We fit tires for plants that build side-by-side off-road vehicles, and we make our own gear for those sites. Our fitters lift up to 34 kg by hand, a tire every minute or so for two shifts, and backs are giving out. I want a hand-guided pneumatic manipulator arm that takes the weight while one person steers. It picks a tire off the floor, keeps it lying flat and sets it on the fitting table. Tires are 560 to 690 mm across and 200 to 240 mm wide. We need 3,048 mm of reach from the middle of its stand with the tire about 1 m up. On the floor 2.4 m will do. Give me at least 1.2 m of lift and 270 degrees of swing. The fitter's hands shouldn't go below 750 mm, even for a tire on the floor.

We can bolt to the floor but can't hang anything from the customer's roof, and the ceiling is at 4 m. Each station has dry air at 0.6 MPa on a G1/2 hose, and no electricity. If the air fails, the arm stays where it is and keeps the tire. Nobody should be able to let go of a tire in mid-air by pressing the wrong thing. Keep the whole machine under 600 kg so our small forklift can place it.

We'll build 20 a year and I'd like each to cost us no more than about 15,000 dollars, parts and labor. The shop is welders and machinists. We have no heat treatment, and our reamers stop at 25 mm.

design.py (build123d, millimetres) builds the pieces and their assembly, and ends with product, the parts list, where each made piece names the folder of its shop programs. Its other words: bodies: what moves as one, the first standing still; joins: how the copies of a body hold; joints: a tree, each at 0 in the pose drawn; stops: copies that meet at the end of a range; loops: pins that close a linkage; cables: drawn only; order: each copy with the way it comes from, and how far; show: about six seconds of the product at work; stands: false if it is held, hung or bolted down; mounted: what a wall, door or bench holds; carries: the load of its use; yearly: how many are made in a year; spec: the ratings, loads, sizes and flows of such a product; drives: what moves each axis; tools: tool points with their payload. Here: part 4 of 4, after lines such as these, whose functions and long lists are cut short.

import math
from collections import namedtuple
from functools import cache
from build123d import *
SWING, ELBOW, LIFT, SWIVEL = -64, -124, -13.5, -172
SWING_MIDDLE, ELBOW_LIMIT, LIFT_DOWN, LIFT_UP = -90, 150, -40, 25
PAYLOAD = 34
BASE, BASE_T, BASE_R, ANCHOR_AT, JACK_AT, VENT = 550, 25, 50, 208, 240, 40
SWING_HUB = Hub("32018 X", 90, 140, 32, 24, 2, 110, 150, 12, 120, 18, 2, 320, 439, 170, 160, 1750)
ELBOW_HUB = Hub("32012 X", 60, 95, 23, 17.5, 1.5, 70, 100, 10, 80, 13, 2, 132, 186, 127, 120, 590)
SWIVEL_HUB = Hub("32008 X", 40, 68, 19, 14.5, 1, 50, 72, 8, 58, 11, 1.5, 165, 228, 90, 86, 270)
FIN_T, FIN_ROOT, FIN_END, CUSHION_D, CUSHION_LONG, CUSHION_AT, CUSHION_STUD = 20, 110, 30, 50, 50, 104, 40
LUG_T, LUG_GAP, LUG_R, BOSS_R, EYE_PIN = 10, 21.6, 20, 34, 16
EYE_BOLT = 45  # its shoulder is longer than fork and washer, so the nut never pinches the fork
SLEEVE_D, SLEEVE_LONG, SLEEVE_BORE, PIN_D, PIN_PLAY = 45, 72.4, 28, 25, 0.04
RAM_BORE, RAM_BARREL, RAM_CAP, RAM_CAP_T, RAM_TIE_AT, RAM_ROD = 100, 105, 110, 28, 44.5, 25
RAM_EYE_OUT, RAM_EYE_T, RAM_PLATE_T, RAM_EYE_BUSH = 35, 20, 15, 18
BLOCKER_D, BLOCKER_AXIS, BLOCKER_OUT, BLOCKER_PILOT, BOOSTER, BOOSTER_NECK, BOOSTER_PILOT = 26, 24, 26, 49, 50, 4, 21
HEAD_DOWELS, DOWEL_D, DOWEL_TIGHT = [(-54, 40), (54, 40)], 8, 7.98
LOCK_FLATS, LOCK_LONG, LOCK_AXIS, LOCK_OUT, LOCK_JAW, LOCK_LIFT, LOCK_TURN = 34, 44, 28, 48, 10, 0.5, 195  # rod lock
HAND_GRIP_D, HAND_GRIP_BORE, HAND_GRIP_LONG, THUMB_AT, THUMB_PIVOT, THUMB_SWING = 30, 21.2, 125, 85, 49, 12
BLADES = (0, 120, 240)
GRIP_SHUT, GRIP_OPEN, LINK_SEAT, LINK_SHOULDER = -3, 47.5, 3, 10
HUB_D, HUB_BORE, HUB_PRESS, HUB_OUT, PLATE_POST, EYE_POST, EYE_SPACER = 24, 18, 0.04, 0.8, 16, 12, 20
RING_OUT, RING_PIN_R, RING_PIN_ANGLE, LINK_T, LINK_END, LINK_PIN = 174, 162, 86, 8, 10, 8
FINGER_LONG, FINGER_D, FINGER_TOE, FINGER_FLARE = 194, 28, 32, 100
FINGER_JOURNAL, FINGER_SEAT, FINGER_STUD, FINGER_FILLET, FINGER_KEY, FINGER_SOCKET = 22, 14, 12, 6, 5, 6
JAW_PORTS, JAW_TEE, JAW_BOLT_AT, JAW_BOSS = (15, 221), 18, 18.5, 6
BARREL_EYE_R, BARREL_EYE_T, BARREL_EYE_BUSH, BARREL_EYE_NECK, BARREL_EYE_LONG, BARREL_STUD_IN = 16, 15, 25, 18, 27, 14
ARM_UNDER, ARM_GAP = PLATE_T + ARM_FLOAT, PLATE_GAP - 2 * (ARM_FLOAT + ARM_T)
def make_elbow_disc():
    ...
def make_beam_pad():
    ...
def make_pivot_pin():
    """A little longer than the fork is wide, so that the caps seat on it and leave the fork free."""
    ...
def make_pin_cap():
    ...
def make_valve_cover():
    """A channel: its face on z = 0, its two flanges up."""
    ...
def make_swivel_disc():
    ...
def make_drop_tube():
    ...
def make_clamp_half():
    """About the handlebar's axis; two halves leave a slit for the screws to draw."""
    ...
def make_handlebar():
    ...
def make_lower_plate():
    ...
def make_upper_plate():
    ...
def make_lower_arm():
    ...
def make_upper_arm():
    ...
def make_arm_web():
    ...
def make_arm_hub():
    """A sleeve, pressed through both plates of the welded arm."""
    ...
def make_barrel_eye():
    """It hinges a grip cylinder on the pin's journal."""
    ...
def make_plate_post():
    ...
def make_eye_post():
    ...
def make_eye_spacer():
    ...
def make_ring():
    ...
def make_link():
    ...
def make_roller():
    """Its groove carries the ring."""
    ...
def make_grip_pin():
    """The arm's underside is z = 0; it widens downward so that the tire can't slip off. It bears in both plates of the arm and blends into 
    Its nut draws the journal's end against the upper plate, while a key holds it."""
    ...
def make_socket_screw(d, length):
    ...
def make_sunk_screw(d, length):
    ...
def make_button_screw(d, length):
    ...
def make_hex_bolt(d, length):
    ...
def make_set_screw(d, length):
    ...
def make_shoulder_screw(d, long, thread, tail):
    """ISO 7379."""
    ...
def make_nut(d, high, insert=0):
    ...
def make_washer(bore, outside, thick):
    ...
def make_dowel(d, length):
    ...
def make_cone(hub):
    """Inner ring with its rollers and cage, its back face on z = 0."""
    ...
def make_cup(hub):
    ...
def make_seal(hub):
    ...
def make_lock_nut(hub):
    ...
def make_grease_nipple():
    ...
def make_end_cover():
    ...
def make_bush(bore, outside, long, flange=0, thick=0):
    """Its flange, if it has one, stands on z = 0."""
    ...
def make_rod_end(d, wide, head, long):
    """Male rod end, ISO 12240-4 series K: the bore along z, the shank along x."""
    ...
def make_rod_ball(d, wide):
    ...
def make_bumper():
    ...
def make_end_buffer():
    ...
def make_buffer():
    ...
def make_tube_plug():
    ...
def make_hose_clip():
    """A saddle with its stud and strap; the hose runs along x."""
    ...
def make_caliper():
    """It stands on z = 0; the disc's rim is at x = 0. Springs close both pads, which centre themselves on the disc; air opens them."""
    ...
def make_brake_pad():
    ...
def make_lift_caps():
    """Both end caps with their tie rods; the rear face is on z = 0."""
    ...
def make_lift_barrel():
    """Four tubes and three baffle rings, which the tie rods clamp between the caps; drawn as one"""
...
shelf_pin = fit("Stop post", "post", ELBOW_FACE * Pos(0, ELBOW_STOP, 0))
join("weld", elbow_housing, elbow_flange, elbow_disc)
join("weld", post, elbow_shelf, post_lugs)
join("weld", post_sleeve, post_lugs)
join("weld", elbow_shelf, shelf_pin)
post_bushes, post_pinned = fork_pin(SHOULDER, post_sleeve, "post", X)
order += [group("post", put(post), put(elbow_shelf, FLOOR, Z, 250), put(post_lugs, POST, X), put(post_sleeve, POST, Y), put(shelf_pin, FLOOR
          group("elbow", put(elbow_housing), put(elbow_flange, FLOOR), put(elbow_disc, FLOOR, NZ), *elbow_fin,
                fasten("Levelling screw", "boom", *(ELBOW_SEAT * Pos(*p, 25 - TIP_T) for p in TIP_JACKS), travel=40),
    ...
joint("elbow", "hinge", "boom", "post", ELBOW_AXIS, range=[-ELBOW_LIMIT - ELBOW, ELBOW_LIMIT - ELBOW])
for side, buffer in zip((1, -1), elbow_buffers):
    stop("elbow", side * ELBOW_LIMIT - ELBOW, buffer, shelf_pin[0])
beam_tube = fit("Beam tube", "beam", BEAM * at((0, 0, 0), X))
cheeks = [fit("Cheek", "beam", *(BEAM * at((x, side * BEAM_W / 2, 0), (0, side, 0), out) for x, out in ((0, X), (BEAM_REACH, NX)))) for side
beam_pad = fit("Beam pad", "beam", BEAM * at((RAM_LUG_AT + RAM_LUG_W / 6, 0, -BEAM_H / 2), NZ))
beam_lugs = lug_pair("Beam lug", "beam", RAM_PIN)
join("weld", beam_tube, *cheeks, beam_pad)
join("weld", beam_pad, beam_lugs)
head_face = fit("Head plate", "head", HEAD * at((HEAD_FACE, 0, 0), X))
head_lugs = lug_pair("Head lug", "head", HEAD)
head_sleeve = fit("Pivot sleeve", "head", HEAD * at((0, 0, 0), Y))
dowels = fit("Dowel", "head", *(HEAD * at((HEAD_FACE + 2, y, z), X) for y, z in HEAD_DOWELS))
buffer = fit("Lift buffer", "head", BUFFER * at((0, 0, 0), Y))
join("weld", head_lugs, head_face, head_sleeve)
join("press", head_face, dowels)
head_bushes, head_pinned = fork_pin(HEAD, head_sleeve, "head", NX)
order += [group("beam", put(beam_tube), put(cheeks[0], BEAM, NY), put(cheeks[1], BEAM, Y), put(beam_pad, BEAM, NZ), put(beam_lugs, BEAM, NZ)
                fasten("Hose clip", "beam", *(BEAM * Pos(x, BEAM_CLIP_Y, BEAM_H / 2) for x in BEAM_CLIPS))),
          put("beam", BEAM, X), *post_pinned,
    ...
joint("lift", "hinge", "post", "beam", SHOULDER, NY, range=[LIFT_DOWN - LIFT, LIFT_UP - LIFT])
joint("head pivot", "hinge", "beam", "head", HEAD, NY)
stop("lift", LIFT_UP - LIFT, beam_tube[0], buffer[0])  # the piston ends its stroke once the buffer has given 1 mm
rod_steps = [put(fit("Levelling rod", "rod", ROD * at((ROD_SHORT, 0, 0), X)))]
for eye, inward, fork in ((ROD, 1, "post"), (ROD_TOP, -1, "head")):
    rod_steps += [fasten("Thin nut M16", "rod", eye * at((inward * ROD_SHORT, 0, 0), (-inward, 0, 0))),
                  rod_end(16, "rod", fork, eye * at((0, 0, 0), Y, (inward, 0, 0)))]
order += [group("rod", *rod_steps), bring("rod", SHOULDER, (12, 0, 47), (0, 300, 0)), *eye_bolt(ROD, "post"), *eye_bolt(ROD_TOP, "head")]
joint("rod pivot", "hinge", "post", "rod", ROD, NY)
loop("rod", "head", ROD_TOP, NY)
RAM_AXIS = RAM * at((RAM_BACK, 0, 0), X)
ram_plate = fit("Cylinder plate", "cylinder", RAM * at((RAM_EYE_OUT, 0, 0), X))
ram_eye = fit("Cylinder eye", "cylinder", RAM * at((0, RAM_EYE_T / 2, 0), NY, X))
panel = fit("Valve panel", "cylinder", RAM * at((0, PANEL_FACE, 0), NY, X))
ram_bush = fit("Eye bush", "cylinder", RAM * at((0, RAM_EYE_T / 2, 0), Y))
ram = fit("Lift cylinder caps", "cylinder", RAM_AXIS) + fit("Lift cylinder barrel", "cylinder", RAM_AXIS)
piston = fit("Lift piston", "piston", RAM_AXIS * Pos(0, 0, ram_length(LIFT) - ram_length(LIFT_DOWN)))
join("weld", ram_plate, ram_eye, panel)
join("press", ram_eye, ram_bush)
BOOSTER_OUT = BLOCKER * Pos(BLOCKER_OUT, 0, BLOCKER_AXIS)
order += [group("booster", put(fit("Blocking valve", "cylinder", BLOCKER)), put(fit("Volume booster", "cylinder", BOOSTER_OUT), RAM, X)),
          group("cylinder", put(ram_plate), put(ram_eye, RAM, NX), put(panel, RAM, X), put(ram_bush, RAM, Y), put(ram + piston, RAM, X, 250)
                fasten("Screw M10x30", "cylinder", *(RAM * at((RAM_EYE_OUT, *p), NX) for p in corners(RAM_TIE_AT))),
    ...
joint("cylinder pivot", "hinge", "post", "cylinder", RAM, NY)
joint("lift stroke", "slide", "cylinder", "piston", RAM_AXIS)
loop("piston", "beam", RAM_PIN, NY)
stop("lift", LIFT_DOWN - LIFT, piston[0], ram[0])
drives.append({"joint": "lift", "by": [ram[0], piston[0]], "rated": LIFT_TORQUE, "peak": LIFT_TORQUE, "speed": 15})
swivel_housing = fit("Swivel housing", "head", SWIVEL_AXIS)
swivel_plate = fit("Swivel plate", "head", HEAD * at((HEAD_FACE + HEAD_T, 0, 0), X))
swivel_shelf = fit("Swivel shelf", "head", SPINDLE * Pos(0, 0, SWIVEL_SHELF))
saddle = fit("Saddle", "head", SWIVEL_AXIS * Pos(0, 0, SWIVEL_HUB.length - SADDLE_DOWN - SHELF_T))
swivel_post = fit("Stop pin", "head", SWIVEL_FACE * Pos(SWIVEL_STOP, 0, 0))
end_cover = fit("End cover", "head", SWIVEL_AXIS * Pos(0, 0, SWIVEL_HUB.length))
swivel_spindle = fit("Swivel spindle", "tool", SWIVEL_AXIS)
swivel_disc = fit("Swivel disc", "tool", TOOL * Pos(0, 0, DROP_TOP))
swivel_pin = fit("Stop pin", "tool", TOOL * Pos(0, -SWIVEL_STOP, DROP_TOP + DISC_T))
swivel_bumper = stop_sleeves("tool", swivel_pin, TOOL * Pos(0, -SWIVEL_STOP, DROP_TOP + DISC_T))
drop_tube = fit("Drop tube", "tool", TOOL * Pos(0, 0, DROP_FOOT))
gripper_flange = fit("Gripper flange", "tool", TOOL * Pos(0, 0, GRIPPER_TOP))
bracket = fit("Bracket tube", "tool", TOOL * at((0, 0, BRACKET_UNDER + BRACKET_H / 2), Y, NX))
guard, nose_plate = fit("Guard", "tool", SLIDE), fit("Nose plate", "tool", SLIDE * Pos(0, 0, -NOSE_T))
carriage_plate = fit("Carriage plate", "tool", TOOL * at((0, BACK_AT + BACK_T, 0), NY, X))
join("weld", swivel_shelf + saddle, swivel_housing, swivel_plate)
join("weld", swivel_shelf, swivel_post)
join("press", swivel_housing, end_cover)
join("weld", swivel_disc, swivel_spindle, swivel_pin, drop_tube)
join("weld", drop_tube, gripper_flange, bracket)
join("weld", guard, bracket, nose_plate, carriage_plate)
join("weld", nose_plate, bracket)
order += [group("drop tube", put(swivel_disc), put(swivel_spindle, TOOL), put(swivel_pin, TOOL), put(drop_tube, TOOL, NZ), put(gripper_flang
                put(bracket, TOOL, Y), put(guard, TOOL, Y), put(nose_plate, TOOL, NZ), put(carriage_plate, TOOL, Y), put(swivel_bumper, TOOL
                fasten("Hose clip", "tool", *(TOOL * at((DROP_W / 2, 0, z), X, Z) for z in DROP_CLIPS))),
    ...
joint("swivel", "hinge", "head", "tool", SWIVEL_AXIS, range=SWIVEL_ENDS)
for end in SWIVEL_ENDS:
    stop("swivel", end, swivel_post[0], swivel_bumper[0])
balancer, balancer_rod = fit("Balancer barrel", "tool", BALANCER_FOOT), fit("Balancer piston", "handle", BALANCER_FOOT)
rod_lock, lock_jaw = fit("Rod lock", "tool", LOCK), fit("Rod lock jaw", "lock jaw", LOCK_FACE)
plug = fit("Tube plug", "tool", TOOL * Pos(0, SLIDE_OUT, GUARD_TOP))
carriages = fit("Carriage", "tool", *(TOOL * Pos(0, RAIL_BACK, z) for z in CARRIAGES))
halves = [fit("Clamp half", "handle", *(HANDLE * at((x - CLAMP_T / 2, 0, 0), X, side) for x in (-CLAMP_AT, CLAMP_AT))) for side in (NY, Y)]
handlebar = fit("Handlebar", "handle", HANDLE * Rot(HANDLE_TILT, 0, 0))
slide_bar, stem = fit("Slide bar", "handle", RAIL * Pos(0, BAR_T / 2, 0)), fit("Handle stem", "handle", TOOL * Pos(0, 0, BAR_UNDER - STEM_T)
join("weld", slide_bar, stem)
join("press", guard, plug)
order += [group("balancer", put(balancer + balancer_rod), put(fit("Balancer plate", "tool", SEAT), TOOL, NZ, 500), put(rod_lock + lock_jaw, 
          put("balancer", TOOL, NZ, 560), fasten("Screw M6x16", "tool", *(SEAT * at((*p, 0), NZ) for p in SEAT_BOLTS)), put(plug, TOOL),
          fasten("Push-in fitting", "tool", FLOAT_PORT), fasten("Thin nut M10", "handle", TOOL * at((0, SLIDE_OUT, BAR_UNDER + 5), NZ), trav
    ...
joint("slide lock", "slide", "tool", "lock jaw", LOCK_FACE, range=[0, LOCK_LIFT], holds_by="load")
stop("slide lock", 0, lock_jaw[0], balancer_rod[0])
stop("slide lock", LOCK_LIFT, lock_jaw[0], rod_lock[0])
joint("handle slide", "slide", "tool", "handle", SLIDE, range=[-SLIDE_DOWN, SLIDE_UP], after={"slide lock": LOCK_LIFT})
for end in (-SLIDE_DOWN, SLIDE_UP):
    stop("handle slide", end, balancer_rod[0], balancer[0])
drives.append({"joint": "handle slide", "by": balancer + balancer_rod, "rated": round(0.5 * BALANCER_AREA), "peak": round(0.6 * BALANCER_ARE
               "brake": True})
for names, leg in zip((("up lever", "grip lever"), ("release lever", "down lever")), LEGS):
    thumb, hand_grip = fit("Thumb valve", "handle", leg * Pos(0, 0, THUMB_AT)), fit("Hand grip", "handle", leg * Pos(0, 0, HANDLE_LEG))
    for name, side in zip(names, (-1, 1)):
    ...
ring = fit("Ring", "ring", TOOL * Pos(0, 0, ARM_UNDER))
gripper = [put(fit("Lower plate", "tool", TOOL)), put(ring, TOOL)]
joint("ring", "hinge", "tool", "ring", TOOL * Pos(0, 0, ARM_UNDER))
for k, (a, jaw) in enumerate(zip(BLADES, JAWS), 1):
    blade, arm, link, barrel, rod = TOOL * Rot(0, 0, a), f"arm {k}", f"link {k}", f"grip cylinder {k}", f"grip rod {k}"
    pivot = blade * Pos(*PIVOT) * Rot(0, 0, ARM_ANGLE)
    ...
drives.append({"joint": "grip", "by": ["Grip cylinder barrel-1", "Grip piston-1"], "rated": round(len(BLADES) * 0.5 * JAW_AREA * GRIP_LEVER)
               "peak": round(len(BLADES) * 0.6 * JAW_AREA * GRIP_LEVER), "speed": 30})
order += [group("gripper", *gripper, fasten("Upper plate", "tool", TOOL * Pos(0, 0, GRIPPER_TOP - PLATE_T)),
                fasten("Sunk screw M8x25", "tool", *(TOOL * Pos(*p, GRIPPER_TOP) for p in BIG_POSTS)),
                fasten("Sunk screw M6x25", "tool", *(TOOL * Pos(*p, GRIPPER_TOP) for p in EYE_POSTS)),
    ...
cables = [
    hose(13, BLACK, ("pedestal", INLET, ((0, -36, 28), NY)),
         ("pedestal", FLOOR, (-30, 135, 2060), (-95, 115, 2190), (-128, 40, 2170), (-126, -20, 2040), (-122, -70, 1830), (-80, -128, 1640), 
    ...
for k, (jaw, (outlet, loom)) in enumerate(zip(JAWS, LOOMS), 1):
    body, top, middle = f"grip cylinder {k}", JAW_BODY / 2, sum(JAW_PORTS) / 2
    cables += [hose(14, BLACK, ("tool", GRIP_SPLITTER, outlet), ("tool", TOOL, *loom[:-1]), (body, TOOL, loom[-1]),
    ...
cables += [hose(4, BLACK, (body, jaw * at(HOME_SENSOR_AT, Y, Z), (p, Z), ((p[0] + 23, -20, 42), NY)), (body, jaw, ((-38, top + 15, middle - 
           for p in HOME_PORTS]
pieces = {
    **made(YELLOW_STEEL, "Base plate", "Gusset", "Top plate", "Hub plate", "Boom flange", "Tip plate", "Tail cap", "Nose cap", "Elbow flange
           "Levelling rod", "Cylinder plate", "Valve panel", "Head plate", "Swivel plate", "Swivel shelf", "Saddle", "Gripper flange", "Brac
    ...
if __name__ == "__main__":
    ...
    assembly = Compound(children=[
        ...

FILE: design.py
        *[place * make_elbow_disc() for place in places["Elbow disc"]],  # Elbow disc
        *[place * make_swivel_disc() for place in places["Swivel disc"]],  # Swivel disc
        *[place * make_beam_pad() for place in places["Beam pad"]],  # Beam pad
        *[place * make_drop_tube() for place in places["Drop tube"]],  # Drop tube
        *[place * make_valve_cover() for place in places["Valve cover"]],  # Valve cover
        *[place * make_pivot_pin() for place in places["Pivot pin"]],  # Pivot pin
        *[place * make_pin_cap() for place in places["Pin cap"]],  # Pin cap
        *[place * make_clamp_half() for place in places["Clamp half"]],  # Clamp half
        *[place * make_handlebar() for place in places["Handlebar"]],  # Handlebar
        *[place * make_lower_plate() for place in places["Lower plate"]],  # Lower plate
        *[place * make_upper_plate() for place in places["Upper plate"]],  # Upper plate
        *[place * make_lower_arm() for place in places["Lower arm"]],  # Lower arm
        *[place * make_upper_arm() for place in places["Upper arm"]],  # Upper arm
        *[place * make_arm_web() for place in places["Arm web"]],  # Arm web
        *[place * make_barrel_eye() for place in places["Barrel eye"]],  # Barrel eye
        *[place * make_ring() for place in places["Ring"]],  # Ring
        *[place * make_link() for place in places["Link"]],  # Link
        *[place * make_arm_hub() for place in places["Arm hub"]],  # Arm hub
        *[place * make_plate_post() for place in places["Plate post"]],  # Plate post
        *[place * make_eye_post() for place in places["Eye post"]],  # Eye post
        *[place * make_eye_spacer() for place in places["Eye spacer"]],  # Eye spacer
        *[place * make_grip_pin() for place in places["Grip pin"]],  # Grip pin
        *[place * make_roller() for place in places["Roller"]],  # Roller
        *[place * make_cup(SWING_HUB) for place in places["Swing cup"]],  # Swing cup
        *[place * make_cone(SWING_HUB) for place in places["Swing cone"]],  # Swing cone
        *[place * make_seal(SWING_HUB) for place in places["Swing seal"]],  # Swing seal
        *[place * make_lock_nut(SWING_HUB) for place in places["Swing lock nut"]],  # Swing lock nut
        *[place * make_cup(ELBOW_HUB) for place in places["Elbow cup"]],  # Elbow cup
        *[place * make_cone(ELBOW_HUB) for place in places["Elbow cone"]],  # Elbow cone
        *[place * make_seal(ELBOW_HUB) for place in places["Elbow seal"]],  # Elbow seal
        *[place * make_lock_nut(ELBOW_HUB) for place in places["Elbow lock nut"]],  # Elbow lock nut
        *[place * make_cup(SWIVEL_HUB) for place in places["Swivel cup"]],  # Swivel cup
        *[place * make_cone(SWIVEL_HUB) for place in places["Swivel cone"]],  # Swivel cone
        *[place * make_seal(SWIVEL_HUB) for place in places["Swivel seal"]],  # Swivel seal
        *[place * make_lock_nut(SWIVEL_HUB) for place in places["Swivel lock nut"]],  # Swivel lock nut
        *[place * make_caliper() for place in places["Caliper"]],  # Caliper
        *[place * make_brake_pad() for place in places["Brake pad"]],  # Brake pad
        *[place * make_bumper() for place in places["Bumper"]],  # Bumper
        *[place * make_end_buffer() for place in places["End buffer"]],  # End buffer
        *[place * make_buffer() for place in places["Lift buffer"]],  # Lift buffer
        *[place * make_end_cover() for place in places["End cover"]],  # End cover
        *[place * make_tube_plug() for place in places["Tube plug"]],  # Tube plug
        *[place * make_hose_clip() for place in places["Hose clip"]],  # Hose clip
        *[place * make_bush(PIN_D, SLEEVE_BORE, 20, 35, 1.5) for place in places["Pivot bush"]],  # Pivot bush
        *[place * make_bush(EYE_PIN, RAM_EYE_BUSH, RAM_EYE_T) for place in places["Eye bush"]],  # Eye bush
        *[place * make_bush(PLATE_POST, HUB_BORE, 11, 24, 1) for place in places["Arm bush"]],  # Arm bush
        *[place * make_bush(FINGER_JOURNAL, BARREL_EYE_BUSH, BARREL_EYE_T) for place in places["Barrel bush"]],  # Barrel bush
        *[place * make_rod_end(EYE_PIN, 15, 42, 66) for place in places["Rod end M16"]],  # Rod end M16
        *[place * make_rod_ball(EYE_PIN, 21) for place in places["Rod ball 16"]],  # Rod ball 16
        *[place * make_rod_end(EYE_POST, 12, 32, 54) for place in places["Rod end M12"]],  # Rod end M12
        *[place * make_rod_ball(EYE_POST, ARM_GAP) for place in places["Rod ball 12"]],  # Rod ball 12
        *[place * make_lift_caps() for place in places["Lift cylinder caps"]],  # Lift cylinder caps
        *[place * make_lift_barrel() for place in places["Lift cylinder barrel"]],  # Lift cylinder barrel
        *[place * make_lift_piston() for place in places["Lift piston"]],  # Lift piston
        *[place * make_grip_barrel() for place in places["Grip cylinder barrel"]],  # Grip cylinder barrel
        *[place * make_grip_cap() for place in places["Grip cylinder cap"]],  # Grip cylinder cap
        *[place * make_grip_piston() for place in places["Grip piston"]],  # Grip piston
        *[place * make_balancer_barrel() for place in places["Balancer barrel"]],  # Balancer barrel
        *[place * make_balancer_piston() for place in places["Balancer piston"]],  # Balancer piston
        *[place * make_rod_lock() for place in places["Rod lock"]],  # Rod lock
        *[place * make_lock_jaw() for place in places["Rod lock jaw"]],  # Rod lock jaw
        *[place * make_rail() for place in places["Rail"]],  # Rail
        *[place * make_carriage() for place in places["Carriage"]],  # Carriage
        *[place * make_hand_grip() for place in places["Hand grip"]],  # Hand grip
        *[place * make_thumb_valve() for place in places["Thumb valve"]],  # Thumb valve
        *[place * make_thumb_lever() for place in places["Thumb lever"]],  # Thumb lever
        *[place * make_inlet() for place in places["Air inlet"]],  # Air inlet
        *[place * make_filter() for place in places["Filter regulator"]],  # Filter regulator
        *[place * make_header() for place in places["Air header"]],  # Air header
        *[place * make_booster() for place in places["Volume booster"]],  # Volume booster
        *[place * make_regulator() for place in places["Regulator"]],  # Regulator
        *[place * make_toggle_valve() for place in places["Brake valve"]],  # Brake valve
        *[place * make_stop_valve() for place in places["Stop valve"]],  # Stop valve
        *[place * make_bleed_valve() for place in places["Bleed valve"]],  # Bleed valve
        *[place * make_shuttle_valve() for place in places["Shuttle valve"]],  # Shuttle valve
        *[place * make_grease_nipple() for place in places["Grease nipple"]],  # Grease nipple
        *[place * make_selector() for place in places["Selector valve"]],  # Selector valve
        *[place * make_grip_valve() for place in places["Grip valve"]],  # Grip valve
        *[place * make_interlock() for place in places["Interlock valve"]],  # Interlock valve
        *[place * make_home_sensor() for place in places["Home sensor"]],  # Home sensor
        *[place * make_splitter() for place in places["Tube splitter"]],  # Tube splitter
        *[place * make_twin_tee() for place in places["Twin tee"]],  # Twin tee
        *[place * make_fitting() for place in places["Push-in fitting"]],  # Push-in fitting
        *[place * make_blocker() for place in places["Blocking valve"]],  # Blocking valve
        *[place * make_port_valve(10, 16, JAW_TEE + 8) for place in places["Flow control"]],  # Flow control
        *[place * make_port_valve(10, 16, JAW_TEE + 8) for place in places["Pilot check valve"]],  # Pilot check valve
        *[place * make_hex_bolt(20, BASE_T + 3) for place in places["Anchor bolt"]],  # Anchor bolt
        *[place * make_hex_bolt(20, 45) for place in places["Bolt M20x45"]],  # Bolt M20x45
        *[place * make_set_screw(12, BASE_T) for place in places["Levelling screw"]],  # Levelling screw
        *[place * make_shoulder_screw(EYE_PIN, EYE_BOLT, 12, 18) for place in places["Eye bolt"]],  # Eye bolt
        *[place * make_shoulder_screw(LINK_PIN, LINK_SHOULDER, 6, 11) for place in places["Link screw"]],  # Link screw
        *[place * make_set_screw(6, 25) for place in places["Set screw M6x25"]],  # Set screw M6x25
        *[place * make_set_screw(10, 30) for place in places["Eye stud"]],  # Eye stud
        *[place * make_set_screw(10, CUSHION_STUD) for place in places["Buffer stud"]],  # Buffer stud
        *[place * make_sunk_screw(6, 25) for place in places["Sunk screw M6x25"]],  # Sunk screw M6x25
        *[place * make_sunk_screw(8, 25) for place in places["Sunk screw M8x25"]],  # Sunk screw M8x25
        *[place * make_button_screw(5, 10) for place in places["Button screw M5x10"]],  # Button screw M5x10
        *[place * make_socket_screw(4, 35) for place in places["Screw M4x35"]],  # Screw M4x35
        *[place * make_socket_screw(5, 16) for place in places["Screw M5x16"]],  # Screw M5x16
        *[place * make_socket_screw(5, 20) for place in places["Screw M5x20"]],  # Screw M5x20
        *[place * make_socket_screw(5, 25) for place in places["Screw M5x25"]],  # Screw M5x25
        *[place * make_socket_screw(6, 12) for place in places["Screw M6x12"]],  # Screw M6x12
        *[place * make_socket_screw(6, 16) for place in places["Screw M6x16"]],  # Screw M6x16
        *[place * make_socket_screw(6, 50) for place in places["Screw M6x50"]],  # Screw M6x50
        *[place * make_socket_screw(8, 70) for place in places["Screw M8x70"]],  # Screw M8x70
        *[place * make_socket_screw(10, 25) for place in places["Screw M10x25"]],  # Screw M10x25
        *[place * make_socket_screw(10, 30) for place in places["Screw M10x30"]],  # Screw M10x30
        *[place * make_socket_screw(10, 35) for place in places["Screw M10x35"]],  # Screw M10x35
        *[place * make_socket_screw(10, 55) for place in places["Screw M10x55"]],  # Screw M10x55
        *[place * make_socket_screw(12, 35) for place in places["Screw M12x35"]],  # Screw M12x35
        *[place * make_socket_screw(16, 45) for place in places["Screw M16x45"]],  # Screw M16x45
        *[place * make_nut(10, 8.4, 3) for place in places["Lock nut M10"]],  # Lock nut M10
        *[place * make_nut(12, 10.8, 3.6) for place in places["Lock nut M12"]],  # Lock nut M12
        *[place * make_nut(10, 5) for place in places["Thin nut M10"]],  # Thin nut M10
        *[place * make_nut(10, 5) for place in places["Jam nut M10"]],  # Jam nut M10
        *[place * make_nut(12, 6) for place in places["Thin nut M12"]],  # Thin nut M12
        *[place * make_nut(16, 8) for place in places["Thin nut M16"]],  # Thin nut M16
        *[place * make_washer(10.5, 20, 2) for place in places["Washer M10"]],  # Washer M10
        *[place * make_washer(21, 37, 3) for place in places["Washer M20"]],  # Washer M20
        *[place * make_washer(8.4, 16, 1.6) for place in places["Washer M8"]],  # Washer M8
        *[place * make_washer(13, 24, 2.5) for place in places["Washer M12"]],  # Washer M12
        *[place * make_washer(17, 30, 3) for place in places["Washer M16"]],  # Washer M16
        *[place * make_washer(6.4, 17, LINK_SEAT) for place in places["Link seat"]],  # Link seat
        *[place * make_dowel(DOWEL_D, 20) for place in places["Dowel"]],  # Dowel
    ])

# One cycle: open, lower over a tire, grip, lift, carry it round, set it down, release. Each row: seconds, the levers that are held, then the axes.
AXES, LEVERS = ("swing", "elbow", "lift", "swivel", "handle slide", "grip"), ("up", "down", "grip", "release")
LOWEST, ON_TIRE = LIFT_DOWN - LIFT, 22
CYCLE = [(0.3, "", 0, 0, 0, 0, 0, GRIP_SHUT),
         (0.1, "release", 0, 0, 0, 0, 0, GRIP_SHUT),
         (0.6, "release", 0, 0, 0, 0, 0, GRIP_OPEN),
         (0.1, "down", 0, 0, 0, 0, 0, GRIP_OPEN),
         (1.1, "down", 0, 0, LOWEST, 0, 360, GRIP_OPEN),
         (0.1, "down grip", 0, 0, LOWEST, 0, 360, GRIP_OPEN),
         (0.5, "down grip", 0, 0, LOWEST, 0, 360, ON_TIRE),
         (0.1, "up", 0, 0, LOWEST, 0, 360, ON_TIRE),
         (1.5, "up", 0, 10, 18, 0, -70, ON_TIRE),
         (0.1, "", 0, 10, 18, 0, -70, ON_TIRE),
         (1.4, "", 35, 70, 18, 60, -70, ON_TIRE),
         (0.1, "down", 35, 70, 18, 60, -70, ON_TIRE),
         (0.7, "down", 35, 70, 0, 60, 200, ON_TIRE),
         (0.1, "release", 35, 70, 0, 60, 200, ON_TIRE),
         (0.5, "release", 35, 70, 0, 60, 200, GRIP_OPEN)]


def controls(held):
    """Up and down also open the slide's lock."""
    return {**{f"{lever} lever": THUMB_SWING * (lever in held) for lever in LEVERS}, "slide lock": LOCK_LIFT * ("up" in held or "down" in held)}


product = {
    "name": "Pneumatic tire manipulator, 34 kg",
    "yearly": 20,
    "pieces": pieces,
    "bodies": bodies,
    "joins": joins,
    "joints": joints,
    "stops": stops,
    "loops": loops,
    "drives": drives,
    "tools": [{"on": "Lower plate-1", "at": point(TOOL, (0, 0, -FINGER_LONG / 2)), "payload_kg": PAYLOAD}],
    "carries": [{"on": [f"Grip pin-{k + 1}" for k in range(len(BLADES))], "newtons": round(9.81 * PAYLOAD)}],
    "cables": cables,
    "order": order,
    "stands": False,
    "mounted": ["Base plate-1", *(f"Anchor bolt-{k + 1}" for k in range(4))],
    "show": [{"move": {**dict(zip(AXES, values)), **controls(held)}, "seconds": seconds} for seconds, held, *values in CYCLE],
    "spec": {
        "grams": 450000,
        "mates": [["Air inlet-1", "G1/2"]],
        "flows": [{"of": "air", "bar": 6, "in": point(BOOSTER_OUT, (BOOSTER, 0, 0)), "out": point(RAM_AXIS, (0, 0, RAM_CAP_T + 5)), "bore": 8},
                  {"of": "air", "bar": 6, "in": point(INLET, (10, 0, 28)), "out": point(INLET, (0, -24, 28)), "bore": 8}],
    },
}
